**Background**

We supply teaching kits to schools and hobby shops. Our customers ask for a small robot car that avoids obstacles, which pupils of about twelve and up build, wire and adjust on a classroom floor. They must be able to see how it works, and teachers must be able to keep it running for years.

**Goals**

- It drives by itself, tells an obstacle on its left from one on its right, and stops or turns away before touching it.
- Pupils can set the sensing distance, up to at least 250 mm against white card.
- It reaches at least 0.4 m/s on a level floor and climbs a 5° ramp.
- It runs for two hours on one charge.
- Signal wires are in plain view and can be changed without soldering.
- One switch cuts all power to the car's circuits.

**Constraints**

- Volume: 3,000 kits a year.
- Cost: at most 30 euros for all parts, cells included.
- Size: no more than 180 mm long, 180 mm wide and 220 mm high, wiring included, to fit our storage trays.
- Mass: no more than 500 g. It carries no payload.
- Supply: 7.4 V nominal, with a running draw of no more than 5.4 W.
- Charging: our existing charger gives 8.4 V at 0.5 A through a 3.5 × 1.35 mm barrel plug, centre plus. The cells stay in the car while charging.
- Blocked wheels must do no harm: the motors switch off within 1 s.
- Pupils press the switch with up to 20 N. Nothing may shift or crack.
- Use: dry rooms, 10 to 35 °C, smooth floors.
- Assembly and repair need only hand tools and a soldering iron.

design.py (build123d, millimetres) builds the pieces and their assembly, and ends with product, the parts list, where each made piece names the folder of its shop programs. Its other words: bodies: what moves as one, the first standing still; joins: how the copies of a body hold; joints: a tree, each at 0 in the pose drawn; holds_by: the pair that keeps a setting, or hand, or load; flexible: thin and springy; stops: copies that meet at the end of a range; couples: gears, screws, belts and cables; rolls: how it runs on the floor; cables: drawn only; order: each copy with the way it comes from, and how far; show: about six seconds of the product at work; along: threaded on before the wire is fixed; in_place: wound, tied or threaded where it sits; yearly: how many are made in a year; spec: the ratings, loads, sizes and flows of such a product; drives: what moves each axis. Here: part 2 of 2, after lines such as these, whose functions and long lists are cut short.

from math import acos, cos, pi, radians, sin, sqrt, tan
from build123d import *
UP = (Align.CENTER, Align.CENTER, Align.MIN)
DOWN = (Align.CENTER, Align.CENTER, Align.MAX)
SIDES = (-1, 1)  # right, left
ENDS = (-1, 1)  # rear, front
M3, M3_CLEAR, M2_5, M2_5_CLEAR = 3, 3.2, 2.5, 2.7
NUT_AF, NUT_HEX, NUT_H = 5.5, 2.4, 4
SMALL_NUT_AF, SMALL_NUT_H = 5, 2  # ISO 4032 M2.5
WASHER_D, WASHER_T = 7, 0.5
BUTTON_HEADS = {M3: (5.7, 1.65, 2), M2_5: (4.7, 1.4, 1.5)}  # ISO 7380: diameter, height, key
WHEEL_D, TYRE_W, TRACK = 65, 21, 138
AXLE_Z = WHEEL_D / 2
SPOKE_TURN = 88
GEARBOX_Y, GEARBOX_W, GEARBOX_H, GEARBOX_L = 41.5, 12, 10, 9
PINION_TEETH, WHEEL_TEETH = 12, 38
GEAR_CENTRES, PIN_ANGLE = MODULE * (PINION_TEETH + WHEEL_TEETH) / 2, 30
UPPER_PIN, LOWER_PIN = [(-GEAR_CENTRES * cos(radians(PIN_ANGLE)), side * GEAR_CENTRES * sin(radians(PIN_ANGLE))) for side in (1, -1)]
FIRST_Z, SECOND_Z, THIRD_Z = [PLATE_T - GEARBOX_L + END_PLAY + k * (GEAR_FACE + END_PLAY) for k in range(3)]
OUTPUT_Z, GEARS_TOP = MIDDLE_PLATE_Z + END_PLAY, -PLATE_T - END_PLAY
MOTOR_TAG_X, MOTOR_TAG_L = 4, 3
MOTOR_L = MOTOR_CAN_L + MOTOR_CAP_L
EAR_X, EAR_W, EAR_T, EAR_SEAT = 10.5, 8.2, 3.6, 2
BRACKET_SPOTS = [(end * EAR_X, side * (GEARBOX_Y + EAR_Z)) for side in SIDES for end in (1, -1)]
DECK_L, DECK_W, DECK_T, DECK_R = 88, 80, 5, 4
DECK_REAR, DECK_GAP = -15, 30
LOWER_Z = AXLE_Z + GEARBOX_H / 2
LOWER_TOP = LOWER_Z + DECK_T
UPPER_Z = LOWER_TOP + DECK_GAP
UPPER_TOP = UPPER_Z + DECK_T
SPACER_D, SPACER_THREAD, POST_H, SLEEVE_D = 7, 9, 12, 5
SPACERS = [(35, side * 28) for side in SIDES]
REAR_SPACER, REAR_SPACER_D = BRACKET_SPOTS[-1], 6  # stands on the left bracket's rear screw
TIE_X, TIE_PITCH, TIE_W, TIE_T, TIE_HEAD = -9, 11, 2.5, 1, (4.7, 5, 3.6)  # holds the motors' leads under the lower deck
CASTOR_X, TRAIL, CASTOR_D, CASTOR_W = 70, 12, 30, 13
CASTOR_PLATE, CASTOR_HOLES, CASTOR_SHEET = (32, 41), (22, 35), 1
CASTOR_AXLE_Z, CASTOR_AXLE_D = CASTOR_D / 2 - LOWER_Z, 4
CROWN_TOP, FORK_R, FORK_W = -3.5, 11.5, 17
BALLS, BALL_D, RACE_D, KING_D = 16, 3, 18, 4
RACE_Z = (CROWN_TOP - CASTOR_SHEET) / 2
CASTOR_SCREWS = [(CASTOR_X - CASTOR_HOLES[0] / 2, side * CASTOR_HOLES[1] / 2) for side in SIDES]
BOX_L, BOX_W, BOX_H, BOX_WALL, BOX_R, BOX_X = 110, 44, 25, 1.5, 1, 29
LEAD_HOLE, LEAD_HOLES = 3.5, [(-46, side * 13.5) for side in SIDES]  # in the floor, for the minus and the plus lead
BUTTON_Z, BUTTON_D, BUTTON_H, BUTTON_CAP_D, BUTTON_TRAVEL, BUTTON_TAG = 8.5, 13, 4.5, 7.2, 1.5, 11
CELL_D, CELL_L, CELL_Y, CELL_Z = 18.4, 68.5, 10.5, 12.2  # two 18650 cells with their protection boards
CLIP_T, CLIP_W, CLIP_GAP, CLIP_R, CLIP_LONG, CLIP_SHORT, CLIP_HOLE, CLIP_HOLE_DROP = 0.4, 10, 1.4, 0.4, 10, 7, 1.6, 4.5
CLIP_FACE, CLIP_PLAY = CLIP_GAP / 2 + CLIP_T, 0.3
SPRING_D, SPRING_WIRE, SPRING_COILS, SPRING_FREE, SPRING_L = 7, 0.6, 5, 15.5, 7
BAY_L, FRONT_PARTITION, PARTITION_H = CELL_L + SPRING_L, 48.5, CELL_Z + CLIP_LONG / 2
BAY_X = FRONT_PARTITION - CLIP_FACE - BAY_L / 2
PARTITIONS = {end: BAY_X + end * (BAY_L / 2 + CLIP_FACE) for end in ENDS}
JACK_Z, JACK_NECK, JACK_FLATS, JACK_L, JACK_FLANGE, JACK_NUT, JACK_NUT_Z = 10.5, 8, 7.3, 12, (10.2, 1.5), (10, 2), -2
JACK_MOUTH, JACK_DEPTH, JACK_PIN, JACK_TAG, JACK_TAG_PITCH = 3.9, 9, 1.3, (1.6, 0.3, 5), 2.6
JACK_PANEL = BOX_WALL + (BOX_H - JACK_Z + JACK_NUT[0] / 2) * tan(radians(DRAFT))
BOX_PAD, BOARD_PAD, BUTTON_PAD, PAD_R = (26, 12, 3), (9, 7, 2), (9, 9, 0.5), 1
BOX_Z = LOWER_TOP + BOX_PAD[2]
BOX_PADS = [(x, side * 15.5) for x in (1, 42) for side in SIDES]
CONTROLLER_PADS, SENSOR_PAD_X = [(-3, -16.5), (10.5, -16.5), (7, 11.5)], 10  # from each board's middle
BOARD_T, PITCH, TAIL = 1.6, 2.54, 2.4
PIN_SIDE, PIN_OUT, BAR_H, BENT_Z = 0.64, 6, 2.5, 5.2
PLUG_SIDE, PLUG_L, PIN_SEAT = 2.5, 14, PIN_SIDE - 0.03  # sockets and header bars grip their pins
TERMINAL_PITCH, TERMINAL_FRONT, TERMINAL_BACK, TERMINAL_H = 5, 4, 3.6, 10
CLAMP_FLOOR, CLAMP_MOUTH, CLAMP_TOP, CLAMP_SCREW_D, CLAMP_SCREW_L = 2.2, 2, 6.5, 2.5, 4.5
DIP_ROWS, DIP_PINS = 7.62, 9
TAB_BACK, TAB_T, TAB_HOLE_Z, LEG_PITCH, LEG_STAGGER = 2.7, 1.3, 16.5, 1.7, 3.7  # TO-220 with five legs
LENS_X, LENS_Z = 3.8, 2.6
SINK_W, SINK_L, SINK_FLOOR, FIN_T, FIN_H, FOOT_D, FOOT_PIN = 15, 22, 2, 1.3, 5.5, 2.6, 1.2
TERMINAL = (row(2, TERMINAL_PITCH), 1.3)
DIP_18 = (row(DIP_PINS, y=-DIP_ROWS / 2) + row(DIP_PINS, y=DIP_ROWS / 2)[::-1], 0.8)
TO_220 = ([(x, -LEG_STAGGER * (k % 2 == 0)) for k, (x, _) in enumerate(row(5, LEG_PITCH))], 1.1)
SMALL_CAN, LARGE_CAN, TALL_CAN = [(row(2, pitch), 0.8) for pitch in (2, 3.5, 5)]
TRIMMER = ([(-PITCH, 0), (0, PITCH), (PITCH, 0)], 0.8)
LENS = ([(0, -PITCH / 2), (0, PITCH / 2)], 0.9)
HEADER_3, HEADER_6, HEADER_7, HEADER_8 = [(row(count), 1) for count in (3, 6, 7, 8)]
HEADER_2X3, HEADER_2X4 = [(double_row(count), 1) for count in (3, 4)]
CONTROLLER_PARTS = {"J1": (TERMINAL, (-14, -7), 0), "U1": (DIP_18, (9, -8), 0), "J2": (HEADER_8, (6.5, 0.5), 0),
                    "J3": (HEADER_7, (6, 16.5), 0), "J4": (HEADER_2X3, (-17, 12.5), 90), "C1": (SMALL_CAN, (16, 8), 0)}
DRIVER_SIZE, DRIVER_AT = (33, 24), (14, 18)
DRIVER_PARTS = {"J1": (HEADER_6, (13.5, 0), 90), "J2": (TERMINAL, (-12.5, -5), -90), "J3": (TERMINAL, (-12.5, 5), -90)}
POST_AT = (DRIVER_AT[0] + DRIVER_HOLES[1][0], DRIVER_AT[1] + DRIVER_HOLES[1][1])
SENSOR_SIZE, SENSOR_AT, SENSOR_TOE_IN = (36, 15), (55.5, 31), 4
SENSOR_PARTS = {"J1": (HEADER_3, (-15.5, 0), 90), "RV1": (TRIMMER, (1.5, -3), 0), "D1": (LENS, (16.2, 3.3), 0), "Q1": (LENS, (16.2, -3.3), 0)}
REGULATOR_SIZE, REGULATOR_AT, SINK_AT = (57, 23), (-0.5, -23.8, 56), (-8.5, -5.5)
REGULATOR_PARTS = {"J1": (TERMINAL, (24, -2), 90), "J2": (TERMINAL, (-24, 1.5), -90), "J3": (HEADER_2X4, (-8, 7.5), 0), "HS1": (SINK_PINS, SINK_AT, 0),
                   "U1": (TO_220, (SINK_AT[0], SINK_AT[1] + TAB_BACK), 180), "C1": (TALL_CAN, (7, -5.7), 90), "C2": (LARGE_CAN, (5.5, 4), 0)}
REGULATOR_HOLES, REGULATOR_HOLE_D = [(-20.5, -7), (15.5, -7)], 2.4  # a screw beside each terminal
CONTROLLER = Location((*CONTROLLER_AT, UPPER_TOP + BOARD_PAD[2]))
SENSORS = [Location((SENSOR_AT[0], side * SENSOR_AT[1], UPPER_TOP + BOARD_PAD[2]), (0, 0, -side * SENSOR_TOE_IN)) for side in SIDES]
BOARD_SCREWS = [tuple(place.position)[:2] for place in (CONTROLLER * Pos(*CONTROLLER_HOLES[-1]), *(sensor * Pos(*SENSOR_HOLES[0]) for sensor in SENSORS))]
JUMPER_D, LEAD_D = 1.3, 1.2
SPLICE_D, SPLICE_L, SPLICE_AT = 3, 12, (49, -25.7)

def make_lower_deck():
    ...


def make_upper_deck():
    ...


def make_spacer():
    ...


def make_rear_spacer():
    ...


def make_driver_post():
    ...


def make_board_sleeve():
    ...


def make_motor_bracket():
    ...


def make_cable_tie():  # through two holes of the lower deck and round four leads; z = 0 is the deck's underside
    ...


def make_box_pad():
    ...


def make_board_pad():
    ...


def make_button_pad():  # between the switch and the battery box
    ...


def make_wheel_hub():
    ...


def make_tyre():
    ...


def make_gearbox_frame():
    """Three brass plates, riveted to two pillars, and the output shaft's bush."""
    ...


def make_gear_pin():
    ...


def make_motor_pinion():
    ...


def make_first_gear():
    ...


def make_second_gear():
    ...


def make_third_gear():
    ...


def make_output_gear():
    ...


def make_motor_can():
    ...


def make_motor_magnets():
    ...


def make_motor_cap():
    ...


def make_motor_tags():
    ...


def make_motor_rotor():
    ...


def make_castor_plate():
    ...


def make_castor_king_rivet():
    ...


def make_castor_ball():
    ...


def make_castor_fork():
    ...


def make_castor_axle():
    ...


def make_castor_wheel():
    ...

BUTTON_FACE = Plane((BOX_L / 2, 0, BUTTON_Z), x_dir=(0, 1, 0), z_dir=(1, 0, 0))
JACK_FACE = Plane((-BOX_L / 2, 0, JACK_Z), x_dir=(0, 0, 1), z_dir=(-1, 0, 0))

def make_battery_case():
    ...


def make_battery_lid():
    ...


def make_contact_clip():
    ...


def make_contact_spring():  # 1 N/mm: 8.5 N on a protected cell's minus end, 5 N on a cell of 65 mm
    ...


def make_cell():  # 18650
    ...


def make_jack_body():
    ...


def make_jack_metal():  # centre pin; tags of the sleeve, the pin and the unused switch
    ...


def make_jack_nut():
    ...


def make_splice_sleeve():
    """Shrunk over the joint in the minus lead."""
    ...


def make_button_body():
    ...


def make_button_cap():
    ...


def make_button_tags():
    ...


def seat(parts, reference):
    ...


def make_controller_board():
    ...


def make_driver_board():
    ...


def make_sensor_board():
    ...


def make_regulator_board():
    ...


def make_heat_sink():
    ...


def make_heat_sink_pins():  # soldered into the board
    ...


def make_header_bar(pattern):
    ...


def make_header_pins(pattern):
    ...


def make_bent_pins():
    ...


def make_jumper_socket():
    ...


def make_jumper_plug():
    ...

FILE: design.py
def make_terminal_housing():
    with BuildPart() as housing:  # wires enter from -y
        with BuildSketch(Plane.YZ):
            Polygon((-TERMINAL_FRONT, 0), (TERMINAL_BACK, 0), (TERMINAL_BACK, 6.6), (TERMINAL_BACK - 1.2, TERMINAL_H),
                    (1.5 - TERMINAL_FRONT, TERMINAL_H), (-TERMINAL_FRONT, 6.6), align=None)
        extrude(amount=TERMINAL_PITCH, both=True)
        chamfer(housing.faces().filter_by(Plane.YZ).edges(), 0.25)
        with Locations(*TERMINAL[0]):
            with Locations((0, -TERMINAL_FRONT, 1.2)):
                Box(3.4, TERMINAL_FRONT + 2.4, CLAMP_TOP - 1.2, align=(Align.CENTER, Align.MIN, Align.MIN), mode=Mode.SUBTRACT)
            with Locations((0, 0, 5)):
                Cylinder(1.7, TERMINAL_H, align=UP, mode=Mode.SUBTRACT)
            Cylinder(0.5, 2, align=UP, mode=Mode.SUBTRACT)
    return housing.part


def make_terminal_clamps():
    with BuildPart() as clamps:
        with Locations(*TERMINAL[0]):
            with Locations((0, 0, 1.2)):
                Box(3.4, 4.8, CLAMP_TOP - 1.2, align=UP)
                Cylinder(0.5, TAIL + 1.2, align=DOWN)
            with Locations((0, 0, CLAMP_FLOOR)):
                Box(2.6, 6, CLAMP_MOUTH, align=UP, mode=Mode.SUBTRACT)
                Cylinder(CLAMP_SCREW_D / 2, TERMINAL_H, align=UP, mode=Mode.SUBTRACT)
    return clamps.part


def make_terminal_screw():
    with BuildPart() as screw:
        Cylinder(CLAMP_SCREW_D / 2, CLAMP_SCREW_L, align=DOWN)
        Cylinder(1.6, 1.8, align=UP)
        with Locations((0, 0, 1.8)):
            Box(4, 0.6, 1.4, mode=Mode.SUBTRACT)
    return screw.part


def make_chip_body():
    with BuildPart() as body:
        with BuildSketch(Plane.XY.offset(2.8)):
            Rectangle(DIP_PINS * PITCH, DIP_ROWS - 1.2)
        extrude(amount=1.7, both=True, taper=6)
        with Locations((-DIP_PINS * PITCH / 2, 0, 4.5)):  # notch at pin 1
            Cylinder(1, 1.4, mode=Mode.SUBTRACT)
    return body.part


def make_chip_legs():
    with BuildPart() as legs:
        with Locations(*[Location((x, y, 2.9), (0, 0, 0 if y < 0 else 180)) for x, y in DIP_18[0]]):
            Box(0.5, 0.3, TAIL + 2.9, align=DOWN)
            Box(1.4, 0.3, 2.9, align=DOWN)
            Box(1.4, 0.6, 0.25, align=(Align.CENTER, Align.MIN, Align.MAX))
    return legs.part


def make_regulator_body():
    with BuildPart() as body:
        with Locations((0, TAB_BACK - TAB_T, 4)):
            Box(10, 3.2, 9.2, align=(Align.CENTER, Align.MAX, Align.MIN))
        chamfer(body.faces().sort_by(Axis.Y)[0].edges(), 0.3)
    return body.part


def make_regulator_metal():
    with BuildPart() as metal:
        with Locations((0, TAB_BACK, 4)):
            Box(10, TAB_T, 15.4, align=(Align.CENTER, Align.MAX, Align.MIN))
        with Locations((0, TAB_BACK, TAB_HOLE_Z)):
            Cylinder(1.8, 4, rotation=(90, 0, 0), mode=Mode.SUBTRACT)
        for x, y in TO_220[0]:  # every second leg is cranked forward
            with Locations((x, 0, 4)):
                Box(0.8, 0.5, 1.5, align=DOWN)
            with Locations((x, y / 2, 3)):
                Box(0.8, 0.5 - y, 0.5, align=DOWN)
            with Locations((x, y, 3)):
                Box(0.8, 0.5, TAIL + 3, align=DOWN)
    return metal.part


def make_capacitor_sleeve(diameter, height):
    with BuildPart() as sleeve:
        Cylinder(diameter / 2, height, align=UP)
        fillet(sleeve.edges().filter_by(GeomType.CIRCLE), 0.5)
        with BuildSketch(Plane.XZ):  # rolled bead over the seal
            with Locations((diameter / 2 + 0.3, 1.8)):
                Circle(0.6)
        revolve(axis=Axis.Z, mode=Mode.SUBTRACT)
        Hole(diameter / 2 - 0.8)
    return sleeve.part


def make_capacitor_can(diameter, height, pattern):
    with BuildPart() as can:
        Cylinder(diameter / 2 - 0.8, height - 0.1, align=UP)
        with Locations((0, 0, height)), PolarLocations(0, 2, angular_range=180):  # vent
            Box(diameter, 0.3, 0.6, mode=Mode.SUBTRACT)
        with Locations(*pattern[0]):
            Cylinder(0.3, TAIL, align=DOWN)
    return can.part


def make_trimmer_body():
    with BuildPart() as body:
        Box(7.6, 7, 5, align=UP)
        chamfer(body.edges().filter_by(Axis.Z), 0.4)
        with Locations((0, -3.5, 0), (0, 3.5, 0)):
            Box(1.2, 0.6, 5, align=UP, mode=Mode.SUBTRACT)
        with Locations((0, 0, 5)):
            Cylinder(1.6, 2, align=DOWN, mode=Mode.SUBTRACT)
    return body.part


def make_trimmer_metal():
    with BuildPart() as metal:
        with Locations((0, 0, 5)):  # rotor with a cross slot
            Cylinder(1.6, 2, align=DOWN)
            with PolarLocations(0, 2, angular_range=180):
                Box(2.4, 0.6, 1.6, mode=Mode.SUBTRACT)
        with Locations(*TRIMMER[0]):
            Cylinder(0.3, TAIL, align=DOWN)
    return metal.part


def make_diode_lens():
    with BuildPart() as lens:  # 5 mm, looking along +x
        with Locations(Location((LENS_X, 0, LENS_Z), (0, 90, 0))):
            Cylinder(2.5, 8.6, align=UP)
            fillet(lens.edges().group_by(Axis.X)[-1], 2.4)
            Cylinder(2.9, 1, align=UP)
    return lens.part


def make_diode_leads():
    with BuildPart() as leads:
        with Locations(*[(x, y, LENS_Z + 0.25) for x, y in LENS[0]]):
            Box(0.5, 0.5, TAIL + LENS_Z + 0.25, align=DOWN)
            Box(LENS_X, 0.5, 0.5, align=(Align.MIN, Align.CENTER, Align.MAX))
    return leads.part


# ---------------------------------------------------------------- screws (origin under the head, shank toward -z)

def make_button_screw(length, size=M3):  # ISO 7380
    head, height, key = BUTTON_HEADS[size]
    with BuildPart() as screw:
        with BuildSketch(Plane.XZ):
            with BuildLine():
                Polyline((head / 5, height), (0, height), (0, -length), (size / 2 - 0.3, -length), (size / 2, 0.3 - length), (size / 2, 0), (head / 2, 0), (head / 2, 0.25))
                RadiusArc((head / 5, height), (head / 2, 0.25), size)
            make_face()
        revolve(axis=Axis.Z)
        with BuildSketch(Plane.XY.offset(height)):
            RegularPolygon(key / 2, 6, major_radius=False)
        extrude(amount=-2 * height / 3, mode=Mode.SUBTRACT)
    return screw.part


def hexagon(height, across=NUT_AF):
    with BuildPart() as head:
        Cylinder(across / sqrt(3) + 0.02, height, align=UP)
        chamfer(head.edges().filter_by(GeomType.CIRCLE), 0.4)
        with BuildSketch():
            RegularPolygon(across / 2, 6, major_radius=False)
        extrude(amount=height, mode=Mode.INTERSECT)
    return head.part


def make_bracket_nut():  # ISO 4032 M2.5
    with BuildPart() as nut:
        add(hexagon(SMALL_NUT_H, SMALL_NUT_AF))
        Hole(M2_5 / 2)
    return nut.part


def make_castor_bolt():  # ISO 4017 M3 x 12
    with BuildPart() as bolt:
        add(hexagon(2))
        Cylinder(M3 / 2, 12, align=DOWN)
        chamfer(bolt.edges().group_by(Axis.Z)[0], 0.35)
    return bolt.part


def make_lock_nut():  # ISO 10511 M3; it bears on z = 0
    with BuildPart() as nut:
        add(hexagon(NUT_HEX))
        with Locations((0, 0, NUT_HEX)):  # collar with the nylon ring
            Cone(2.6, 2.2, NUT_H - NUT_HEX, align=UP)
        Hole(M3 / 2)
    return nut.part


def make_washer():  # ISO 7089 M3
    with BuildPart() as washer:
        Cylinder(WASHER_D / 2, WASHER_T, align=UP)
        Hole(M3_CLEAR / 2)
    return washer.part


def make_tapping_screw(length):  # pan head, 2.2 mm
    with BuildPart() as screw:
        with BuildSketch(Plane.XZ):
            Polygon((0, -length), (0.2, -length), (1.1, 1.8 - length), (1.1, 0), (2.1, 0), (2.1, 1.1), (1.4, 1.8), (0, 1.8), align=None)
        revolve(axis=Axis.Z)
        with Locations((0, 0, 1.8)), PolarLocations(0, 2, angular_range=180):
            Box(2.2, 0.5, 1.8, mode=Mode.SUBTRACT)
    return screw.part


# ---------------------------------------------------------------- places

FLIP = Rot(180, 0, 0)
DRIVES = [Rot(0, 0, turn) * Location((0, -GEARBOX_Y, AXLE_Z), (90, 0, 0)) for turn in (0, 180)]  # right, left
WHEELS = [drive * Location((0, 0, TRACK / 2 - GEARBOX_Y), (0, 0, SPOKE_TURN)) for drive in DRIVES]
MOTOR = Pos(0, 0, -GEARBOX_L)
CASTOR = Location((CASTOR_X, 0, LOWER_Z))
CASTOR_AXLE = CASTOR * Location((TRAIL, 0, CASTOR_AXLE_Z), (90, 0, 0))
BOX = Location((BOX_X, 0, BOX_Z))
BUTTON = BOX * BUTTON_FACE.location * Pos(0, 0, BUTTON_PAD[2])
JACK = BOX * JACK_FACE.location
CLIPS = {(end, side): BOX * Pos(PARTITIONS[end], side * CELL_Y, PARTITION_H) * Rot(0, 0, 90 - 90 * end) * Rot(0, 90, 0) for end in ENDS for side in SIDES}
SPRINGS = [BOX * Location((BAY_X + side * BAY_L / 2, side * CELL_Y, CELL_Z), (0, -90 * side, 0)) for side in SIDES]
SPLICE = Location((*SPLICE_AT, LOWER_TOP + SPLICE_D / 2), (0, 90, 0))
DRIVER = Location((*DRIVER_AT, UPPER_TOP + POST_H))
REGULATOR = Location(REGULATOR_AT, (90, 0, 0))
ON_CONTROLLER = {ref: CONTROLLER * seat(CONTROLLER_PARTS, ref) for ref in CONTROLLER_PARTS}
ON_DRIVER = {ref: DRIVER * seat(DRIVER_PARTS, ref) for ref in DRIVER_PARTS}
ON_REGULATOR = {ref: REGULATOR * seat(REGULATOR_PARTS, ref) for ref in REGULATOR_PARTS}
ON_SENSORS = {ref: [sensor * seat(SENSOR_PARTS, ref) for sensor in SENSORS] for ref in SENSOR_PARTS}
SINK_SCREW = ON_REGULATOR["U1"] * Location((0, TAB_BACK - TAB_T, TAB_HOLE_Z), (90, 0, 0))


def on_pin(header, pattern, number):
    return header * Pos(*pattern[0][number - 1], BAR_H)


def at_terminal(block, number, depth=0):
    """At a terminal's mouth, with z pointing out of it."""
    return block * Location((TERMINAL[0][number - 1][0], depth - TERMINAL_FRONT, CLAMP_FLOOR + PIN_SIDE / 2), (90, 0, 0))


# The jumpers' sockets, wire by wire
PORT_B = [on_pin(ON_CONTROLLER["J2"], HEADER_8, n) for n in range(1, 5)]
PORT_A = [on_pin(ON_CONTROLLER["J3"], HEADER_7, n) for n in (1, 2)]
RAILS = [on_pin(ON_CONTROLLER["J4"], HEADER_2X3, n) for n in range(1, 7)]  # odd pins ground, even pins 5 V
DRIVER_FROM = [PORT_B[2], PORT_B[3], RAILS[0], RAILS[1], PORT_B[0], PORT_B[1]]
DRIVER_TO = [on_pin(ON_DRIVER["J1"], HEADER_6, n) for n in range(1, 7)]
SENSOR_FROM = [[RAILS[5], RAILS[4], PORT_A[1]], [RAILS[3], RAILS[2], PORT_A[0]]]
SENSOR_TO = [[header * Location((x, 1.5, BENT_Z), (-90, 0, 0)) for x, _ in HEADER_3[0]] for header in ON_SENSORS["J1"]]
MOTOR_PLUGS = [at_terminal(ON_DRIVER[ref], n) for ref in ("J2", "J3") for n in (2, 1)]

if __name__ == "__main__":
    spacer, box_pad, board_pad, board_sleeve, washer = make_spacer(), make_box_pad(), make_board_pad(), make_board_sleeve(), make_washer()
    hub, tyre = make_wheel_hub(), make_tyre()
    bracket, bracket_nut, gearbox_frame, gear_pin = make_motor_bracket(), make_bracket_nut(), make_gearbox_frame(), make_gear_pin()
    pinion, first, second, third, output = make_motor_pinion(), make_first_gear(), make_second_gear(), make_third_gear(), make_output_gear()
    can, magnets, cap, tags, rotor = make_motor_can(), make_motor_magnets(), make_motor_cap(), make_motor_tags(), make_motor_rotor()
    screw_8, screw_12, screw_25 = [make_button_screw(length) for length in (8, 12, 25)]
    regulator_screw, small_screw, castor_bolt = make_tapping_screw(6.5), make_button_screw(10, M2_5), make_castor_bolt()
    nut, ball, cell, clip, spring = make_lock_nut(), make_castor_ball(), make_cell(), make_contact_clip(), make_contact_spring()
    sensor_board, bent_bar, bent_pins = make_sensor_board(), make_header_bar(HEADER_3), make_bent_pins()
    trimmer, trimmer_metal, lens, leads = make_trimmer_body(), make_trimmer_metal(), make_diode_lens(), make_diode_leads()
    housing, clamps, clamp_screw = make_terminal_housing(), make_terminal_clamps(), make_terminal_screw()
    socket, plug = make_jumper_socket(), make_jumper_plug()
    terminals = [ON_CONTROLLER["J1"], ON_DRIVER["J2"], ON_DRIVER["J3"], ON_REGULATOR["J1"], ON_REGULATOR["J2"]]

    assembly = Compound(children=[
        Location((0, 0, LOWER_Z)) * make_lower_deck(),  # Lower deck-1
        Location((0, 0, UPPER_Z)) * make_upper_deck(),  # Upper deck-1
        *[Location((x, y, LOWER_TOP)) * spacer for x, y in SPACERS],  # Spacer
        *[Location((x, y, LOWER_Z)) * FLIP * screw_12 for x, y in SPACERS],  # Deck screw
        *[Location((x, y, UPPER_TOP)) * screw_12 for x, y in SPACERS],  # Deck screw
        Location((*REAR_SPACER, LOWER_TOP)) * make_rear_spacer(),  # Rear spacer-1
        Location((*REAR_SPACER, LOWER_Z - EAR_SEAT)) * FLIP * make_button_screw(12, M2_5),  # Rear spacer screw-1
        Location((*REAR_SPACER, UPPER_TOP)) * small_screw,  # Rear deck screw-1

        *[drive * bracket for drive in DRIVES],  # Motor bracket
        *[Location((x, y, LOWER_TOP)) * small_screw for x, y in BRACKET_SPOTS[:-1]],  # Bracket screw
        *[Location((x, y, LOWER_Z - EAR_SEAT), (0, 0, 30)) * FLIP * bracket_nut for x, y in BRACKET_SPOTS[:-1]],  # Bracket nut
        Location((TIE_X, 0, LOWER_Z)) * make_cable_tie(),  # Cable tie-1
        *[drive * gearbox_frame for drive in DRIVES],  # Gearbox frame
        *[drive * Pos(x, y) * gear_pin for drive in DRIVES for x, y in (UPPER_PIN, LOWER_PIN)],  # Gear pin
        *[drive * Location((*UPPER_PIN, FIRST_Z), (0, 0, -PIN_ANGLE)) * first for drive in DRIVES],  # First gear
        *[drive * Location((*LOWER_PIN, SECOND_Z), (0, 0, 90)) * second for drive in DRIVES],  # Second gear
        *[drive * Location((*UPPER_PIN, THIRD_Z), (0, 0, -90)) * third for drive in DRIVES],  # Third gear
        *[drive * Location((0, 0, OUTPUT_Z), (0, 0, SPOKE_TURN)) * output for drive in DRIVES],  # Output gear
        *[drive * MOTOR * can for drive in DRIVES],  # Motor can
        *[drive * MOTOR * magnets for drive in DRIVES],  # Motor magnets
        *[drive * MOTOR * cap for drive in DRIVES],  # Motor cap
        *[drive * MOTOR * tags for drive in DRIVES],  # Motor tags
        *[drive * MOTOR * rotor for drive in DRIVES],  # Motor rotor
        *[drive * Pos(0, 0, FIRST_Z) * pinion for drive in DRIVES],  # Motor pinion
        *[wheel * hub for wheel in WHEELS],  # Wheel hub
        *[wheel * tyre for wheel in WHEELS],  # Tyre

        CASTOR * make_castor_plate(),  # Castor plate-1
        CASTOR * make_castor_king_rivet(),  # Castor king rivet-1
        *[CASTOR * Pos(0, 0, RACE_Z) * place * ball for place in PolarLocations(RACE_D / 2, BALLS)],  # Castor ball
        CASTOR * make_castor_fork(),  # Castor fork-1
        CASTOR_AXLE * make_castor_axle(),  # Castor axle-1
        CASTOR_AXLE * make_castor_wheel(),  # Castor wheel-1
        *[Location((x, y, LOWER_TOP)) * washer for x, y in CASTOR_SCREWS],  # Washer
        *[Location((x, y, LOWER_TOP + WASHER_T), (0, 0, 30)) * castor_bolt for x, y in CASTOR_SCREWS],  # Castor bolt
        *[Location((x, y, LOWER_Z - CASTOR_SHEET)) * FLIP * nut for x, y in CASTOR_SCREWS],  # Lock nut

        *[Location((x, y, LOWER_TOP)) * box_pad for x, y in BOX_PADS],  # Box pad
        BOX * make_battery_case(),  # Battery case-1
        BOX * make_battery_lid(),  # Battery lid-1
        *[place * clip for place in CLIPS.values()],  # Contact clip
        *[place * spring for place in SPRINGS],  # Contact spring
        *[place * Pos(0, 0, SPRING_L) * cell for place in SPRINGS],  # Cell
        JACK * make_jack_body(),  # Charging socket body-1
        JACK * make_jack_metal(),  # Charging socket metal-1
        JACK * Pos(0, 0, -JACK_PANEL - JACK_NUT_Z) * make_jack_nut(),  # Charging socket nut-1
        SPLICE * make_splice_sleeve(),  # Splice sleeve-1
        BOX * BUTTON_FACE.location * make_button_pad(),  # Button pad-1
        BUTTON * make_button_body(),  # Button body-1
        BUTTON * make_button_tags(),  # Button tags-1
        BUTTON * make_button_cap(),  # Button cap-1

        REGULATOR * make_regulator_board(),  # Regulator board-1
        ON_REGULATOR["U1"] * make_regulator_body(),  # Regulator body-1
        ON_REGULATOR["U1"] * make_regulator_metal(),  # Regulator metal-1
        ON_REGULATOR["HS1"] * make_heat_sink(),  # Heat sink-1
        ON_REGULATOR["HS1"] * make_heat_sink_pins(),  # Heat sink pins-1
        SINK_SCREW * screw_8,  # Sink screw-1
        SINK_SCREW * Pos(0, 0, -TAB_T - SINK_FLOOR) * FLIP * nut,  # Lock nut
        *[REGULATOR * Pos(x, y, BOARD_T) * regulator_screw for x, y in REGULATOR_HOLES],  # Regulator screw
        ON_REGULATOR["C1"] * make_capacitor_sleeve(10, 25),  # Tall capacitor sleeve-1
        ON_REGULATOR["C1"] * make_capacitor_can(10, 25, TALL_CAN),  # Tall capacitor can-1
        ON_REGULATOR["C2"] * make_capacitor_sleeve(8, 11.5),  # Large capacitor sleeve-1
        ON_REGULATOR["C2"] * make_capacitor_can(8, 11.5, LARGE_CAN),  # Large capacitor can-1
        ON_REGULATOR["J3"] * make_header_bar(HEADER_2X4),  # Tap header bar-1
        ON_REGULATOR["J3"] * make_header_pins(HEADER_2X4),  # Tap header pins-1

        *[Location((x, y, UPPER_TOP)) * board_sleeve for x, y in BOARD_SCREWS],  # Board sleeve
        *[Location((x, y, UPPER_TOP + BOARD_PAD[2] + BOARD_T)) * small_screw for x, y in BOARD_SCREWS],  # Board screw
        *[CONTROLLER * Pos(x, y, -BOARD_PAD[2]) * board_pad for x, y in CONTROLLER_PADS],  # Board pad
        CONTROLLER * make_controller_board(),  # Controller board-1
        ON_CONTROLLER["U1"] * make_chip_body(),  # Controller chip body-1
        ON_CONTROLLER["U1"] * make_chip_legs(),  # Controller chip legs-1
        ON_CONTROLLER["J2"] * make_header_bar(HEADER_8),  # Port B header bar-1
        ON_CONTROLLER["J2"] * make_header_pins(HEADER_8),  # Port B header pins-1
        ON_CONTROLLER["J3"] * make_header_bar(HEADER_7),  # Port A header bar-1
        ON_CONTROLLER["J3"] * make_header_pins(HEADER_7),  # Port A header pins-1
        ON_CONTROLLER["J4"] * make_header_bar(HEADER_2X3),  # Rail header bar-1
        ON_CONTROLLER["J4"] * make_header_pins(HEADER_2X3),  # Rail header pins-1
        ON_CONTROLLER["C1"] * make_capacitor_sleeve(5, 9),  # Small capacitor sleeve-1
        ON_CONTROLLER["C1"] * make_capacitor_can(5, 9, SMALL_CAN),  # Small capacitor can-1

        Location((*POST_AT, UPPER_TOP)) * make_driver_post(),  # Driver post-1
        Location((*POST_AT, UPPER_Z)) * FLIP * washer,  # Washer
        Location((*POST_AT, UPPER_Z - WASHER_T)) * FLIP * nut,  # Lock nut
        DRIVER * make_driver_board(),  # Driver board-1
        Location((*POST_AT, UPPER_TOP + POST_H + BOARD_T)) * screw_25,  # Driver screw-1
        ON_DRIVER["J1"] * make_header_bar(HEADER_6),  # Driver header bar-1
        ON_DRIVER["J1"] * make_header_pins(HEADER_6),  # Driver header pins-1

        terminals[0] * housing,  # Blue terminal-1
        *[place * housing for place in terminals[1:3]],  # Green terminal
        *[place * housing for place in terminals[3:]],  # Pale terminal
        *[place * clamps for place in terminals],  # Terminal clamps
        *[place * Pos(x, y, CLAMP_FLOOR + PIN_SIDE + CLAMP_SCREW_L) * clamp_screw for place in terminals for x, y in TERMINAL[0]],  # Terminal screw

        *[sensor * Pos(SENSOR_PAD_X, 0, -BOARD_PAD[2]) * board_pad for sensor in SENSORS],  # Board pad
        *[sensor * sensor_board for sensor in SENSORS],  # Sensor board
        *[place * bent_bar for place in ON_SENSORS["J1"]],  # Sensor header bar
        *[place * bent_pins for place in ON_SENSORS["J1"]],  # Sensor header pins
        *[place * trimmer for place in ON_SENSORS["RV1"]],  # Trimmer body
        *[place * trimmer_metal for place in ON_SENSORS["RV1"]],  # Trimmer metal
        *[place * lens for place in ON_SENSORS["D1"]],  # Emitter lens
        *[place * leads for place in ON_SENSORS["D1"]],  # Emitter leads
        *[place * lens for place in ON_SENSORS["Q1"]],  # Receiver lens
        *[place * leads for place in ON_SENSORS["Q1"]],  # Receiver leads

        *[place * socket for place in PORT_B + PORT_A + RAILS + DRIVER_TO + SENSOR_TO[0] + SENSOR_TO[1]],  # Jumper socket
        *[place * plug for place in MOTOR_PLUGS],  # Jumper plug
    ])


# ---------------------------------------------------------------- wiring

def stop(place, z, way):
    """A cable's end, z along a plug or terminal; way is 1 where it leaves, -1 where it arrives."""
    return (place * Pos(0, 0, z)).position, place.z_axis.direction * way


def wire(diameter, colour, start, points, end):
    path = [start[0], *map(Vector, points), end[0]]
    ways = [start[1], *[((b - a).normalized() + (c - b).normalized()).normalized() for a, b, c in zip(path, path[1:], path[2:])], end[1]]
    return {"d": diameter, "finish": f"{colour} plastic", "through": [["frame", [round(v, 2) for v in p], [round(v, 2) for v in w]] for p, w in zip(path, ways)]}


def ribbon(colours, starts, stations, ends):
    """Jumpers side by side; a station is the ribbon's middle and the way across it."""
    middle = (len(colours) - 1) / 2
    return [wire(JUMPER_D, colour, stop(start, PLUG_L - 1, 1), [Vector(at) + Vector(across).normalized() * (k - middle) * JUMPER_D for at, across in stations], stop(end, PLUG_L - 1, -1))
            for k, (colour, start, end) in enumerate(zip(colours, starts, ends))]


def lead(colour, start, points, end):
    return wire(LEAD_D, colour, start, points, end)


def motor_lead(colour, plug, way, side, end):
    """Down from its plug, forward under the lower deck through the cable tie, and out to the front or rear tag of that side's motor."""
    y, z, x = LEAD_D * (side + end / 2), LOWER_Z - LEAD_D / 2, end * MOTOR_TAG_X
    under = [(DECK_REAR, y, z), (TIE_X, y, z), *MOTOR_LEAD_TURNS[side, end], (x, side * 10.5, AXLE_Z + 0.6)]
    return lead(colour, stop(plug, PLUG_L - 1, 1), [*way, *under], (Vector(x, side * (GEARBOX_Y - GEARBOX_L - MOTOR_L - MOTOR_TAG_L), AXLE_Z), Vector(0, side, 0)))


def clip_eye(end, side, way):
    """On the back of a contact; the lead lies along y."""
    return (CLIPS[end, side] * Pos(CLIP_HOLE_DROP, 0, CLIP_FACE + LEAD_D / 2)).position, Vector(0, way, 0)


def jack_tag(y):
    return stop(JACK * Pos(0, y, 0), -JACK_L - JACK_TAG[2], -1)


def way_from_box(side):
    """From a rear contact, down through the floor behind the deck, and forward on the deck along the box's side."""
    x, y = LEAD_HOLES[1]
    on_deck = LOWER_TOP + LEAD_D / 2
    return [(x, side * y, z) for x, y, z in ((-5.5, 15.5, 57.8), (-11, 15, 56), (-16, 11.8, 51), (BOX_X + x, y, BOX_Z + BOX_WALL / 2), (-17.5, 18.5, 43.4), (-13, 22.8, on_deck),
                                             (-7, 23, on_deck), (15, 23, on_deck), (35, 23, on_deck))]


def button_tag(side, way):
    return stop(BUTTON * Location((0, 0, BUTTON_H / 2), (0, 90 * side, 0)), BUTTON_TAG, way)


def terminal_end(block, number, way):
    return stop(at_terminal(block, number, 1.5) * Pos(0, 0.5, 0), 0, way)


DRIVER_RIBBON = [((-14, -18, 115), (-4, 3, -2)), ((-31, -19, 132), (-5, 1, -3)), ((-42, -16, 156), (-5, 2, 0)), ((-37, -12, 176), (-3, 4, 0)), ((-19, -9, 189), (-1, 5, -2)),
                 ((-2, -6, 192), (-1, 5, -3)), ((14, -1, 186), (-3, 4, -2)), ((23, 5, 169), (-3, 4, 0)), ((29, 11, 141), (-2, 5, 1))]
RIGHT_RIBBON = [((10, -8, 152), (2, 5, 0)), ((11, -14, 170), (3, 4, 2)), ((0, -18, 179), (0, 5, 2)), ((-9, -24, 171), (2, 4, -2)), ((-13, -28, 154), (3, 4, -1)),
                ((-16, -31, 130), (4, 4, 0)), ((-12, -33, 105), (2, 4, 1)), ((5, -34, 91), (1, 4, 2))]
LEFT_RIBBON = [((-17, -5, 129), (3, 4, 1)), ((-25, -3, 148), (1, 5, 0)), ((-36, 1, 165), (0, 5, -1)), ((-35, 6, 179), (0, 5, -2)), ((-22, 12, 186), (-2, 5, -1)),
               ((-7, 19, 177), (-2, 5, 1)), ((1, 26, 155), (-1, 5, 1)), ((7, 32, 127), (0, 5, 1)), ((9, 35, 103), (0, 5, 0)), ((13, 35, 90), (0, 5, 0))]
MOTOR_LEAD_WAYS = [[(-27, 11, 90), (-31, 17, 79), (-31, 19, 64), (-32, 14, 48), (-30, 3, 39), (-23, -1.6, 37)],  # to the left of the charging socket
                   [(-28, 16, 90), (-33, 20, 79), (-33, 21, 64), (-33, 16, 48), (-30, 4.6, 39), (-23, -0.3, 37)],
                   [(-28, 21, 90), (-35, 24, 76), (-35, 23, 62), (-34, 18, 48), (-30, 6.2, 39), (-23, 1, 37)],
                   [(-29, 26, 91), (-35, 27, 76), (-36, 25, 62), (-35, 20, 48), (-30, 7.8, 39), (-23, 2.3, 37)]]
# The motors face opposite ways, so the left pair is crossed: each FWD output goes to a front tag, which is the right motor's plus and the left one's minus
MOTOR_LEAD_ENDS = [(-1, -1), (-1, 1), (1, -1), (1, 1)]  # side and end
MOTOR_LEAD_TURNS = {(-1, -1): [(-5.5, -3.8, 35.7)], (-1, 1): [(2.5, -4.6, 35.7)], (1, -1): [(-5, 1.5, 36.5), (-3, 4, 35)], (1, 1): [(-3, 3.6, 36.9), (2.5, 6.5, 35.7)]}

# Supply rails and what they feed:
#   7.4 V, 0.7 A running, 2 A peak: two protected 18650 cells, joined in front by a link; red lead to the latching button (the only stop, it cuts everything),
#     black lead from there to the regulator's J1.2; black lead from the cells' minus to J1.1. The input fuse is resettable and holds 1.5 A.
#   Charging, 8.4 V, 0.5 A: the kit's plug-in charger for two lithium cells feeds the socket, centre plus, which is wired to the rear contacts.
#     The cells stay in the box; worn ones are changed with the upper deck and the lid off.
#   5 V, laid out for 0.8 A running and 1.5 A with both motors stalled: LM2596 step-down regulator, which sheds 0.7 W and runs its heat sink 30 K over the room.
#     A second fuse of 1.5 A guards the jumpers against a short. Two black leads from its J2 to the controller's J1, which hands it on at J4.
#   Motors, 0.2 A each at rated torque, 0.53 A stalled: one bridge of four MOSFETs each (AO3400A and AO3401A, 4 A) behind a TC4426, driven from RB0 to RB3 through
#     the six-wire ribbon, whose purple and grey wires (26 AWG, 2.2 A) feed the driver; two leads from J2 to the right motor, two from J3 to the left.
#     Each motor has 100 nF across its tags.
#   Stall guard: the purple wire returns through a shunt on the controller board, whose comparator trips at 0.34 A. Ten times a second the controller reads
#     each motor alone, by braking the other for 1 ms; a motor that trips it for 0.5 s is switched off with its partner until the next power-up.
#   Infrared switches, 5 V, 30 mA each: right one on the blue, green and yellow ribbon to RA3, left one on the orange, red and brown to RA0.
#   No brakes, encoders or fans.
# A knot inside each hole of the box's floor relieves the two battery leads; it is drawn as plain wire
CABLES = [
    *ribbon(["#1f9d6b", "#1f4fb5", "#5b3f9e", "#8c8488", "#e6e2e0", "black"], DRIVER_FROM, DRIVER_RIBBON, DRIVER_TO),
    *ribbon(["#1f5fc0", "#1f9d6b", "#dccf4a"], SENSOR_FROM[0], [((1, -6, 131), (4, 3, -1)), *RIGHT_RIBBON], SENSOR_TO[0]),
    *ribbon(["#dd8240", "#b3261e", "#7a5044"], SENSOR_FROM[1], LEFT_RIBBON, SENSOR_TO[1]),
    *[motor_lead(colour, plug, way, *end)
      for colour, plug, way, end in zip(("#1f9d6b", "#b3261e", "#174a33", "#b8b4b2"), MOTOR_PLUGS, MOTOR_LEAD_WAYS, MOTOR_LEAD_ENDS)],
    lead("black", clip_eye(1, -1, 1), [], clip_eye(1, 1, 1)),  # link between the cells
    lead("#c0202a", jack_tag(0), [(-4.6, 1.8, 56.8), (-2.4, 6, 57.9)], clip_eye(-1, 1, 1)),  # charging leads
    lead("black", jack_tag(-JACK_TAG_PITCH), [(-4.6, -3.8, 56.8), (-2.4, -7, 57.9)], clip_eye(-1, -1, -1)),
    lead("#c0202a", clip_eye(-1, 1, 1), [*way_from_box(1), (58, 23.3, 44), (70, 24, 53), (75, 23.8, 60.5), (79.5, 23.6, 62.3), (83.2, 23.9, 59), (85.6, 21.3, 55), (86.2, 16.5, 54)], button_tag(1, -1)),
    lead("black", button_tag(-1, 1), [(86, -18, 51), (80, -26, 48.5), (67, -30, 46.5), (56, -34, 47.5), (45, -35, 50.5), (35, -33.3, 55), (30.5, -30.8, 56.3)], terminal_end(ON_REGULATOR["J1"], 2, -1)),
    lead("black", clip_eye(-1, -1, -1), [*way_from_box(-1), (39.5, -24.4, 43.5)], stop(SPLICE, -SPLICE_L / 2, 1)),
    lead("black", stop(SPLICE, -SPLICE_L / 2, 1), [], stop(SPLICE, SPLICE_L / 2, 1)),
    lead("black", stop(SPLICE, SPLICE_L / 2, 1), [(59, -28.5, 45), (58.5, -34, 45), (53, -38, 44), (42, -37, 44.5), (34.5, -33.3, 49), (30.5, -30.8, 51.2)],
         terminal_end(ON_REGULATOR["J1"], 1, -1)),
    lead("black", terminal_end(ON_REGULATOR["J2"], 1, 1), [(-30.4, -29.4, 61.5), (-31.6, -31, 65.5), (-31, -33, 75.5), (-30, -35, 80.5), (-27.5, -36.5, 83.5), (-24, -35, 84.5)], terminal_end(ON_CONTROLLER["J1"], 1, -1)),
    lead("black", terminal_end(ON_REGULATOR["J2"], 2, 1), [(-32, -31, 58.5), (-32, -34.5, 72.5), (-29.7, -37, 82.5), (-22, -36.5, 84.5)], terminal_end(ON_CONTROLLER["J1"], 2, -1)),
]


# ---------------------------------------------------------------- product

def made(folder, material, finish, **more):
    return {"folder": folder, "material": material, "finish": finish, **more}


def unit(name, parts):
    """The pieces of one bought unit, each with its material, finish, grams and any threads."""
    return {piece: {"bought": name, **dict(zip(("material", "finish", "grams", "threads"), facts))} for piece, facts in parts.items()}


def header(piece, name, pins):
    return unit(f"pin header {name}, 2.54 mm pitch, 3 A", {f"{piece} header bar": ("PBT", "black plastic", 0.02 * pins), f"{piece} header pins": ("brass", "gold", 0.04 * pins)})


def copies(piece, *numbers):
    return [f"{piece}-{n}" for n in numbers]


def put(names, way, travel):
    return {"put": names, "from": way, "travel": travel}


def thread(diameter, start, end, x=0, y=0, male=False):
    return {"male": male, "d": diameter, "pitch": {M2_5: 0.45, M3: 0.5, JACK_NECK: 0.75}[diameter], "from": [x, y, start], "to": [x, y, end]}


def terminal(number, housing):
    return [f"Terminal clamps-{number}", housing, *copies("Terminal screw", 2 * number - 1, 2 * number)]


ABOVE, BELOW, BEHIND, AHEAD, RIGHT, LEFT = [0, 0, 1], [0, 0, -1], [-1, 0, 0], [1, 0, 0], [0, -1, 0], [0, 1, 0]
HANDS = [(1, "right", -1), (2, "left", 1)]  # copy number, name, side
CASTOR_FIXED = ["Castor plate-1", "Castor king rivet-1", *copies("Castor ball", *range(1, BALLS + 1))]
GEARMOTOR = {"Gearbox frame": ("brass", "brass", 2.4), "Gear pin": ("steel", "steel", 0.05), "Motor pinion": ("brass", "brass", 0.014), "First gear": ("brass", "brass", 0.2),
             "Second gear": ("brass", "brass", 0.2), "Third gear": ("steel", "steel", 0.23), "Output gear": ("steel", "steel", 1.8),
             "Motor can": ("steel", "zinc steel", 2.7), "Motor magnets": ("ferrite", "dark grey paint", 0.8), "Motor cap": ("PA6", "black plastic", 0.17),
             "Motor tags": ("brass", "brass", 0.04), "Motor rotor": ("steel", "copper", 2)}
SOCKETS_ON = [("Port B header pins-1", 4), ("Port A header pins-1", 2), ("Rail header pins-1", 6), ("Driver header pins-1", 6), ("Sensor header pins-1", 3), ("Sensor header pins-2", 3)]
SOCKET_PINS = [pins for pins, count in SOCKETS_ON for _ in range(count)]

# Each board's leaded parts: the metal that is soldered, then the rest of the unit
FITTED = {
    "Regulator board-1": [terminal(4, "Pale terminal-1"), terminal(5, "Pale terminal-2"), ["Tap header pins-1", "Tap header bar-1"],
                          ["Tall capacitor can-1", "Tall capacitor sleeve-1"], ["Large capacitor can-1", "Large capacitor sleeve-1"]],
    "Controller board-1": [["Controller chip legs-1", "Controller chip body-1"], ["Port B header pins-1", "Port B header bar-1"], ["Port A header pins-1", "Port A header bar-1"],
                           ["Rail header pins-1", "Rail header bar-1"], ["Small capacitor can-1", "Small capacitor sleeve-1"], terminal(1, "Blue terminal-1")],
    "Driver board-1": [["Driver header pins-1", "Driver header bar-1"], terminal(2, "Green terminal-1"), terminal(3, "Green terminal-2")],
    **{f"Sensor board-{n}": [[f"Sensor header pins-{n}", f"Sensor header bar-{n}"], [f"Trimmer metal-{n}", f"Trimmer body-{n}"],
                             [f"Emitter leads-{n}", f"Emitter lens-{n}"], [f"Receiver leads-{n}", f"Receiver lens-{n}"]] for n in (1, 2)},
}


def fitting(board_copy, way):
    return [{"put": [board_copy]}, *[put(part, way, 20) for part in FITTED[board_copy]]]


def drive_steps(n):
    return [put([*[f"{piece}-{n}" for piece in GEARMOTOR if piece != "Gear pin"], *copies("Gear pin", 2 * n - 1, 2 * n)], BELOW, 20),  # with its leads soldered on
            put([f"Motor bracket-{n}"], BELOW, 20)]


def drive_joints(n, name, side):
    def shaft(part, at, z):
        return {"name": f"{name} {part}", "type": "hinge", "on": "frame", "moves": f"{name} {part}", "at": list((DRIVES[n - 1] * Pos(*at, z)).position), "axis": [0, 1, 0]}
    return [shaft("wheel", (0, 0), TRACK / 2 - GEARBOX_Y), shaft("third gear", UPPER_PIN, THIRD_Z), shaft("second gear", LOWER_PIN, SECOND_Z),
            shaft("first gear", UPPER_PIN, FIRST_Z), shaft("rotor", (0, 0), -GEARBOX_L)]


def drive_couples(n, name, side):
    train = [("wheel", "Output gear"), ("third gear", "Third gear"), ("second gear", "Second gear"), ("first gear", "First gear"), ("rotor", "Motor pinion")]
    return [{"follows": f"{name} {fast}", "drive": f"{name} {slow}", "ratio": -WHEEL_TEETH / PINION_TEETH, "between": [f"{pinion}-{n}", f"{wheel}-{n}"]}
            for (slow, wheel), (fast, pinion) in zip(train, train[1:])]


product = {
    "name": "Obstacle-avoiding robot car",
    "yearly": 3000,
    "pieces": {
        "Lower deck": made("lower_deck", "acrylic", "#e3c800 plastic"),
        "Upper deck": made("upper_deck", "acrylic", "#e3c800 plastic", threads=[thread(M2_5, 0, DECK_T, x, y) for x, y in BOARD_SCREWS]),
        "Motor bracket": made("motor_bracket", "ABS", "black plastic"),
        "Wheel hub": made("wheel_hub", "ABS", "#dcdcd6 plastic"),
        "Tyre": made("tyre", "rubber NR", "black rubber"),
        "Battery case": made("battery_case", "ABS", "black plastic"),
        "Battery lid": made("battery_lid", "ABS", "black plastic"),
        "Contact spring": made("contact_spring", "spring steel", "nickel"),
        "Box pad": made("box_pad", "foam", "#3f8a2a plastic"),
        "Board pad": made("board_pad", "foam", "#cfc9a8 plastic"),
        "Button pad": made("button_pad", "foam", "#cfc9a8 plastic"),
        "Controller board": made("controller_board", "FR4", "black plastic"),
        "Driver board": made("driver_board", "FR4", "#3d5f8f plastic"),
        "Sensor board": made("sensor_board", "FR4", "#2f5c9e plastic"),
        "Regulator board": made("regulator_board", "FR4", "black plastic"),

        "Deck screw": {"bought": "ISO7380 M3x12", "finish": "blackened steel"},
        "Bracket screw": {"bought": "ISO7380 M2.5x10", "finish": "blackened steel"},
        "Bracket nut": {"bought": "ISO4032 M2.5", "finish": "blackened steel"},
        "Rear deck screw": {"bought": "ISO7380 M2.5x10", "finish": "blackened steel"},
        "Rear spacer screw": {"bought": "ISO7380 M2.5x12", "finish": "blackened steel"},
        "Driver screw": {"bought": "ISO7380 M3x25", "finish": "blackened steel"},
        "Sink screw": {"bought": "ISO7380 M3x8"},
        "Board screw": {"bought": "ISO7380 M2.5x10", "finish": "blackened steel"},
        "Castor bolt": {"bought": "ISO4017 M3x12", "finish": "blackened steel"},
        "Lock nut": {"bought": "ISO10511 M3", "finish": "blackened steel"},
        "Washer": {"bought": "ISO7089 M3"},
        "Regulator screw": {"bought": "TAPPING 2.2x6.5", "finish": "blackened steel"},
        "Spacer": {"bought": "round standoff M3 x 30, female-female, outside 7, nylon", "material": "PA6", "finish": "#ddd6bc plastic", "grams": 1.1,
                   "threads": [thread(M3, 0, SPACER_THREAD), thread(M3, DECK_GAP - SPACER_THREAD, DECK_GAP)]},
        "Rear spacer": {"bought": "round standoff M2.5 x 30, female-female, outside 6, nylon", "material": "PA6", "finish": "#ddd6bc plastic", "grams": 0.8,
                        "threads": [thread(M2_5, 0, SPACER_THREAD), thread(M2_5, DECK_GAP - SPACER_THREAD, DECK_GAP)]},
        "Driver post": {"bought": "round spacer M3 x 12, bore 3.2, outside 7, nylon", "material": "PA6", "finish": "#ddd6bc plastic", "grams": 0.4},
        "Board sleeve": {"bought": "round spacer M2.5 x 2, bore 2.7, outside 5, nylon", "material": "PA6", "finish": "black plastic", "grams": 0.03},
        "Contact clip": {"bought": "clip-on battery contact 10 x 10 with solder eye, nickel-plated, 3 A", "material": "steel", "finish": "nickel", "grams": 0.6, "flexible": True},
        "Splice sleeve": {"bought": "heat-shrink sleeve 3 x 12", "material": "polyolefin", "finish": "black plastic", "grams": 0.07},
        "Cable tie": {"bought": "cable tie 2.5 x 100, nylon, 80 N", "material": "PA66", "finish": "black plastic", "grams": 0.25, "flexible": True},
        "Cell": {"bought": "protected lithium-ion cell 18650, 3.7 V 2200 mAh", "material": "steel", "finish": "#2a62b0 plastic", "grams": 45},
        **unit("micro metal gear motor N20, medium power, greased spur gearbox 1:100, 6 V, 220 rpm, stall 0.09 N m at 0.67 A, long D shaft", GEARMOTOR),
        **unit("DC barrel socket, panel 3.5 x 1.35, M8, 12 V 1 A", {
            "Charging socket body": ("PA6", "black plastic", 0.79, [thread(JACK_NECK, -JACK_L, 0, male=True)]), "Charging socket metal": ("brass", "nickel", 0.15),
            "Charging socket nut": ("brass", "nickel", 0.62, [thread(JACK_NECK, JACK_NUT_Z - JACK_NUT[1], JACK_NUT_Z)])}),
        **unit("heat sink for TO-220, 16 x 11 x 22, with solder pins, 40 K/W", {"Heat sink": ("aluminium", "black anodised", 3.4), "Heat sink pins": ("brass", "tin", 0.05)}),
        **unit("swivel castor, top plate 41 x 32, 30 x 13 polypropylene wheel, 10 kg", {
            "Castor plate": ("steel", "black paint", 10), "Castor king rivet": ("steel", "zinc steel", 1.2), "Castor ball": ("steel", "steel", 0.11),
            "Castor fork": ("steel", "zinc steel", 14), "Castor axle": ("steel", "zinc steel", 2.5), "Castor wheel": ("PP", "#dedadc plastic", 6)}),
        **unit("latching push button switch 13 mm, 30 V 3 A", {"Button body": ("PA6", "black plastic", 0.8), "Button tags": ("brass", "copper", 0.06), "Button cap": ("ABS", "#dcd010 plastic", 0.3)}),
        **unit("KF301-2P screw terminal, 5 mm pitch, 300 V 10 A", {
            "Blue terminal": ("PA66", "#1455b0 plastic", 0.5), "Green terminal": ("PA66", "#14a040 plastic", 0.5), "Pale terminal": ("PA66", "#7fb07c plastic", 0.5),
            "Terminal clamps": ("brass", "tin", 0.8, [thread(CLAMP_SCREW_D, CLAMP_FLOOR + CLAMP_MOUTH, CLAMP_TOP, x) for x, _ in TERMINAL[0]]),
            "Terminal screw": ("steel", "zinc steel", 0.25, [thread(CLAMP_SCREW_D, -CLAMP_SCREW_L, 0, male=True)])}),
        **unit("microcontroller PIC16F628A, DIP-18", {"Controller chip body": ("epoxy", "black plastic", 1), "Controller chip legs": ("copper", "tin", 0.3)}),
        **unit("step-down regulator LM2596T-5.0, TO-220-5, 5 V 3 A", {"Regulator body": ("epoxy", "black plastic", 0.5), "Regulator metal": ("copper", "tin", 1.5)}),
        **unit("electrolytic capacitor 47 uF 16 V, 5 x 9", {"Small capacitor sleeve": ("PVC", "black plastic", 0.05), "Small capacitor can": ("aluminium", "aluminium", 0.35)}),
        **unit("electrolytic capacitor 470 uF 16 V, 8 x 11.5", {"Large capacitor sleeve": ("PVC", "black plastic", 0.1), "Large capacitor can": ("aluminium", "aluminium", 0.9)}),
        **unit("electrolytic capacitor 1000 uF 35 V, 10 x 25", {"Tall capacitor sleeve": ("PVC", "black plastic", 0.2), "Tall capacitor can": ("aluminium", "aluminium", 2.8)}),
        **unit("trimmer 3362P, 10 kohm", {"Trimmer body": ("PBT", "#1c5cc8 plastic", 0.4), "Trimmer metal": ("brass", "tin", 0.1)}),
        **unit("infrared emitter 940 nm, 5 mm, 20 mA", {"Emitter lens": ("epoxy", "clear", 0.25), "Emitter leads": ("steel", "tin", 0.04)}),
        **unit("infrared phototransistor 940 nm, 5 mm", {"Receiver lens": ("epoxy", "black plastic", 0.25), "Receiver leads": ("steel", "tin", 0.04)}),
        **header("Port B", "1x8", 8), **header("Port A", "1x7", 7), **header("Rail", "2x3", 6), **header("Tap", "2x4", 8), **header("Driver", "1x6", 6), **header("Sensor", "1x3 angled", 3),
        **unit("jumper wire socket, single, 2.54 mm, 3 A", {"Jumper socket": ("PA66", "black plastic", 0.15)}),
        **unit("jumper wire plug, single, 2.54 mm, 3 A", {"Jumper plug": ("PA66", "black plastic", 0.15)}),
    },
    "bodies": {
        "frame": ["Lower deck-1"],
        **{f"{name} {body}": [f"{piece}-{n}" for piece in pieces] for n, name, _ in HANDS for body, pieces in (
            ("wheel", ("Output gear", "Wheel hub", "Tyre")), ("third gear", ("Third gear",)), ("second gear", ("Second gear",)), ("first gear", ("First gear",)), ("rotor", ("Motor rotor", "Motor pinion")))},
        "castor fork": ["Castor fork-1", "Castor axle-1"],
        "castor wheel": ["Castor wheel-1"],
        "button": ["Button cap-1"],
    },
    "joins": [
        # A tyre is stretched over its rim, 4 % under size, with its beads on both sides of the raised band: "press"
        *[[f"{a}-{n}", f"{b}-{n}", how] for n in (1, 2) for a, b, how in (("Wheel hub", "Output gear", "press"), ("Tyre", "Wheel hub", "press"))],
        ["Cable tie-1", "Lower deck-1", "tie"],
        # The pads are double-sided foam tape, which peels off for service: "glue"
        *[[pad, piece, "glue"] for pad in copies("Box pad", 1, 2, 3, 4) for piece in ("Lower deck-1", "Battery case-1")],
        *[[pad, piece, "glue"] for pad in copies("Board pad", 1, 2, 3) for piece in ("Upper deck-1", "Controller board-1")],
        *[[f"Board pad-{n + 3}", piece, "glue"] for n in (1, 2) for piece in ("Upper deck-1", f"Sensor board-{n}")],
        *[[clip, "Battery case-1", "clamp"] for clip in copies("Contact clip", 1, 2, 3, 4)],
        ["Contact spring-1", "Contact clip-1", "solder"], ["Contact spring-2", "Contact clip-4", "solder"],
        ["Battery lid-1", "Battery case-1", "snap"], *[["Button pad-1", piece, "glue"] for piece in ("Battery case-1", "Button body-1")],
        *[[part[0], board_copy, "solder"] for board_copy, parts in FITTED.items() for part in parts],
        *[[metal, "Regulator board-1", "solder"] for metal in ("Regulator metal-1", "Heat sink pins-1")],
        *[[*part, "press"] for parts in FITTED.values() for part in parts if "header" in part[0]],
        *[[f"Jumper socket-{n}", pins, "press"] for n, pins in enumerate(SOCKET_PINS, 1)],  # sprung contacts that pull off by hand: "press"
    ],
    "joints": [
        *[joint for hand in HANDS for joint in drive_joints(*hand)],
        {"name": "castor swivel", "type": "hinge", "on": "frame", "moves": "castor fork", "at": [CASTOR_X, 0, LOWER_Z + CROWN_TOP], "axis": ABOVE},
        {"name": "castor wheel", "type": "hinge", "on": "castor fork", "moves": "castor wheel", "at": [CASTOR_X + TRAIL, 0, CASTOR_D / 2], "axis": [0, 1, 0]},
        {"name": "button", "type": "slide", "on": "frame", "moves": "button", "at": list(BUTTON.position), "axis": BEHIND, "range": [0, BUTTON_TRAVEL], "holds_by": ["Button cap-1", "Button body-1"]},
    ],
    "stops": [{"joint": "button", "at": at, "between": ["Button cap-1", "Button body-1"]} for at in (0, BUTTON_TRAVEL)],
    "couples": [couple for hand in HANDS for couple in drive_couples(*hand)],
    # 220 rpm and 0.09 N m at 6 V; behind the bridge, at 4.75 V, it runs free at 174 rpm and stalls at 0.53 A
    "drives": [{"joint": f"{name} wheel", "by": [f"Motor can-{n}", f"Motor rotor-{n}"], "rated": 0.02, "peak": 0.07, "speed": 1000, "brake": False} for n, name, _ in HANDS],
    "rolls": {"along": AHEAD, "wheels": [["right wheel", "Tyre-1"], ["left wheel", "Tyre-2"], ["castor wheel", "Castor wheel-1"]]},
    "cables": CABLES,
    "order": [
        {"put": ["Lower deck-1"]},
        *drive_steps(1), put(copies("Bracket nut", 1, 2), BELOW, 15), put(copies("Bracket screw", 1, 2), ABOVE, 20),
        *drive_steps(2), put(["Bracket nut-3"], BELOW, 15), put(["Bracket screw-3"], ABOVE, 20), put(["Rear spacer-1"], ABOVE, 20), put(["Rear spacer screw-1"], BELOW, 20),
        {"put": ["Cable tie-1"], "in_place": "tied"},
        put([*CASTOR_FIXED, "Castor fork-1", "Castor axle-1", "Castor wheel-1"], BELOW, 20),
        put(copies("Washer", 1, 2), ABOVE, 10), put(copies("Castor bolt", 1, 2), ABOVE, 20), put(copies("Lock nut", 1, 2), BELOW, 10),
        put(copies("Spacer", 1, 2), ABOVE, 20), put(copies("Deck screw", 1, 2), BELOW, 20),
        {"group": "cooled regulator", "steps": [{"put": ["Heat sink-1", "Heat sink pins-1"]}, put(["Regulator metal-1", "Regulator body-1"], ABOVE, 10),
                                                put(["Sink screw-1"], ABOVE, 10), put(["Lock nut-3"], BELOW, 10)]},
        {"group": "regulator", "steps": [*fitting("Regulator board-1", RIGHT), put(["@cooled regulator"], RIGHT, 30)]},
        {"group": "rear contact", "steps": [{"put": ["Contact clip-1"]}, put(["Contact spring-1"], AHEAD, 10)]},
        {"group": "front contact", "steps": [{"put": ["Contact clip-4"]}, put(["Contact spring-2"], BEHIND, 10)]},
        {"group": "battery box", "steps": [
            {"put": ["Battery case-1"]}, put(["Charging socket body-1", "Charging socket metal-1"], BEHIND, 20), {"put": ["Charging socket nut-1"], "path": [[17, 0, 0], [0, 0, 25]]},
            put(["@rear contact"], ABOVE, 25), put(["@front contact"], ABOVE, 25), put(copies("Contact clip", 2, 3), ABOVE, 25),
            put(["Button pad-1"], AHEAD, 10), put(["Button body-1", "Button tags-1", "Button cap-1"], AHEAD, 10), put(["@regulator"], RIGHT, 20), put(copies("Regulator screw", 1, 2), RIGHT, 35)]},
        put(copies("Box pad", 1, 2, 3, 4), ABOVE, 35), put(["@battery box"], ABOVE, 35), put(["Splice sleeve-1"], ABOVE, 35),
        put(copies("Cell", 1, 2), ABOVE, 30), put(["Battery lid-1"], ABOVE, 30),
        {"group": "driver", "steps": fitting("Driver board-1", ABOVE)},
        {"group": "upper deck", "steps": [{"put": ["Upper deck-1"]}, put(["Driver post-1"], ABOVE, 10), put(["@driver"], ABOVE, 20), put(["Driver screw-1"], ABOVE, 30),
                                          put(["Washer-3"], BELOW, 15), put(["Lock nut-4"], BELOW, 15)]},
        put(["@upper deck"], ABOVE, 20), put([*copies("Deck screw", 3, 4), "Rear deck screw-1"], ABOVE, 20), put([*copies("Board pad", 1, 2, 3, 4, 5), *copies("Board sleeve", 1, 2, 3)], ABOVE, 15),
        *[step for name in ("Controller board-1", "Sensor board-1", "Sensor board-2") for step in ({"group": name.lower(), "steps": fitting(name, ABOVE)}, put([f"@{name.lower()}"], ABOVE, 25))],
        put(copies("Board screw", 1, 2, 3), ABOVE, 25),
        *[put([f"Jumper socket-{n}"], [-1, (1 if n > 21 else -1) * tan(radians(SENSOR_TOE_IN)), 0], 7) for n in range(19, 25)],
        *[put([f"Jumper socket-{n}"], ABOVE, 20) for n in range(1, 19)],
        put(copies("Jumper plug", 1, 2, 3, 4), BEHIND, 15),  # the terminals come with their screws open, and are tightened here; drawn tight
        *[step for n, name, side in HANDS for step in ({"group": f"{name} wheel", "steps": [{"put": [f"Wheel hub-{n}"]}, put([f"Tyre-{n}"], [0, side, 0], 30)]},
                                                       put([f"@{name} wheel"], [0, side, 0], 20))],
    ],
    # The controller runs both wheels forward, stops the wheel opposite a sensor that sees an obstacle, backs away when both do, and ramps each change
    # over 0.5 s: 2 m/s2 at most, where 5 would lift the castor.
    "show": [
        {"move": {"button": BUTTON_TRAVEL}, "seconds": 0.3}, {"move": {"button": 0}, "seconds": 0.2},
        {"move": {"castor swivel": 180, "roll": 40}, "seconds": 0.8}, {"move": {"roll": 230}, "seconds": 1.3, "steady": True},
        {"move": {"castor swivel": 360, "roll": 190}, "seconds": 0.8}, {"move": {"roll": 90}, "seconds": 0.8},
        {"move": {"castor swivel": 540, "roll": 130}, "seconds": 0.8}, {"move": {"roll": 280}, "seconds": 1.1},
    ],
    "spec": {"grams": 440, "volts": 7.4, "watts": 5.4},
}
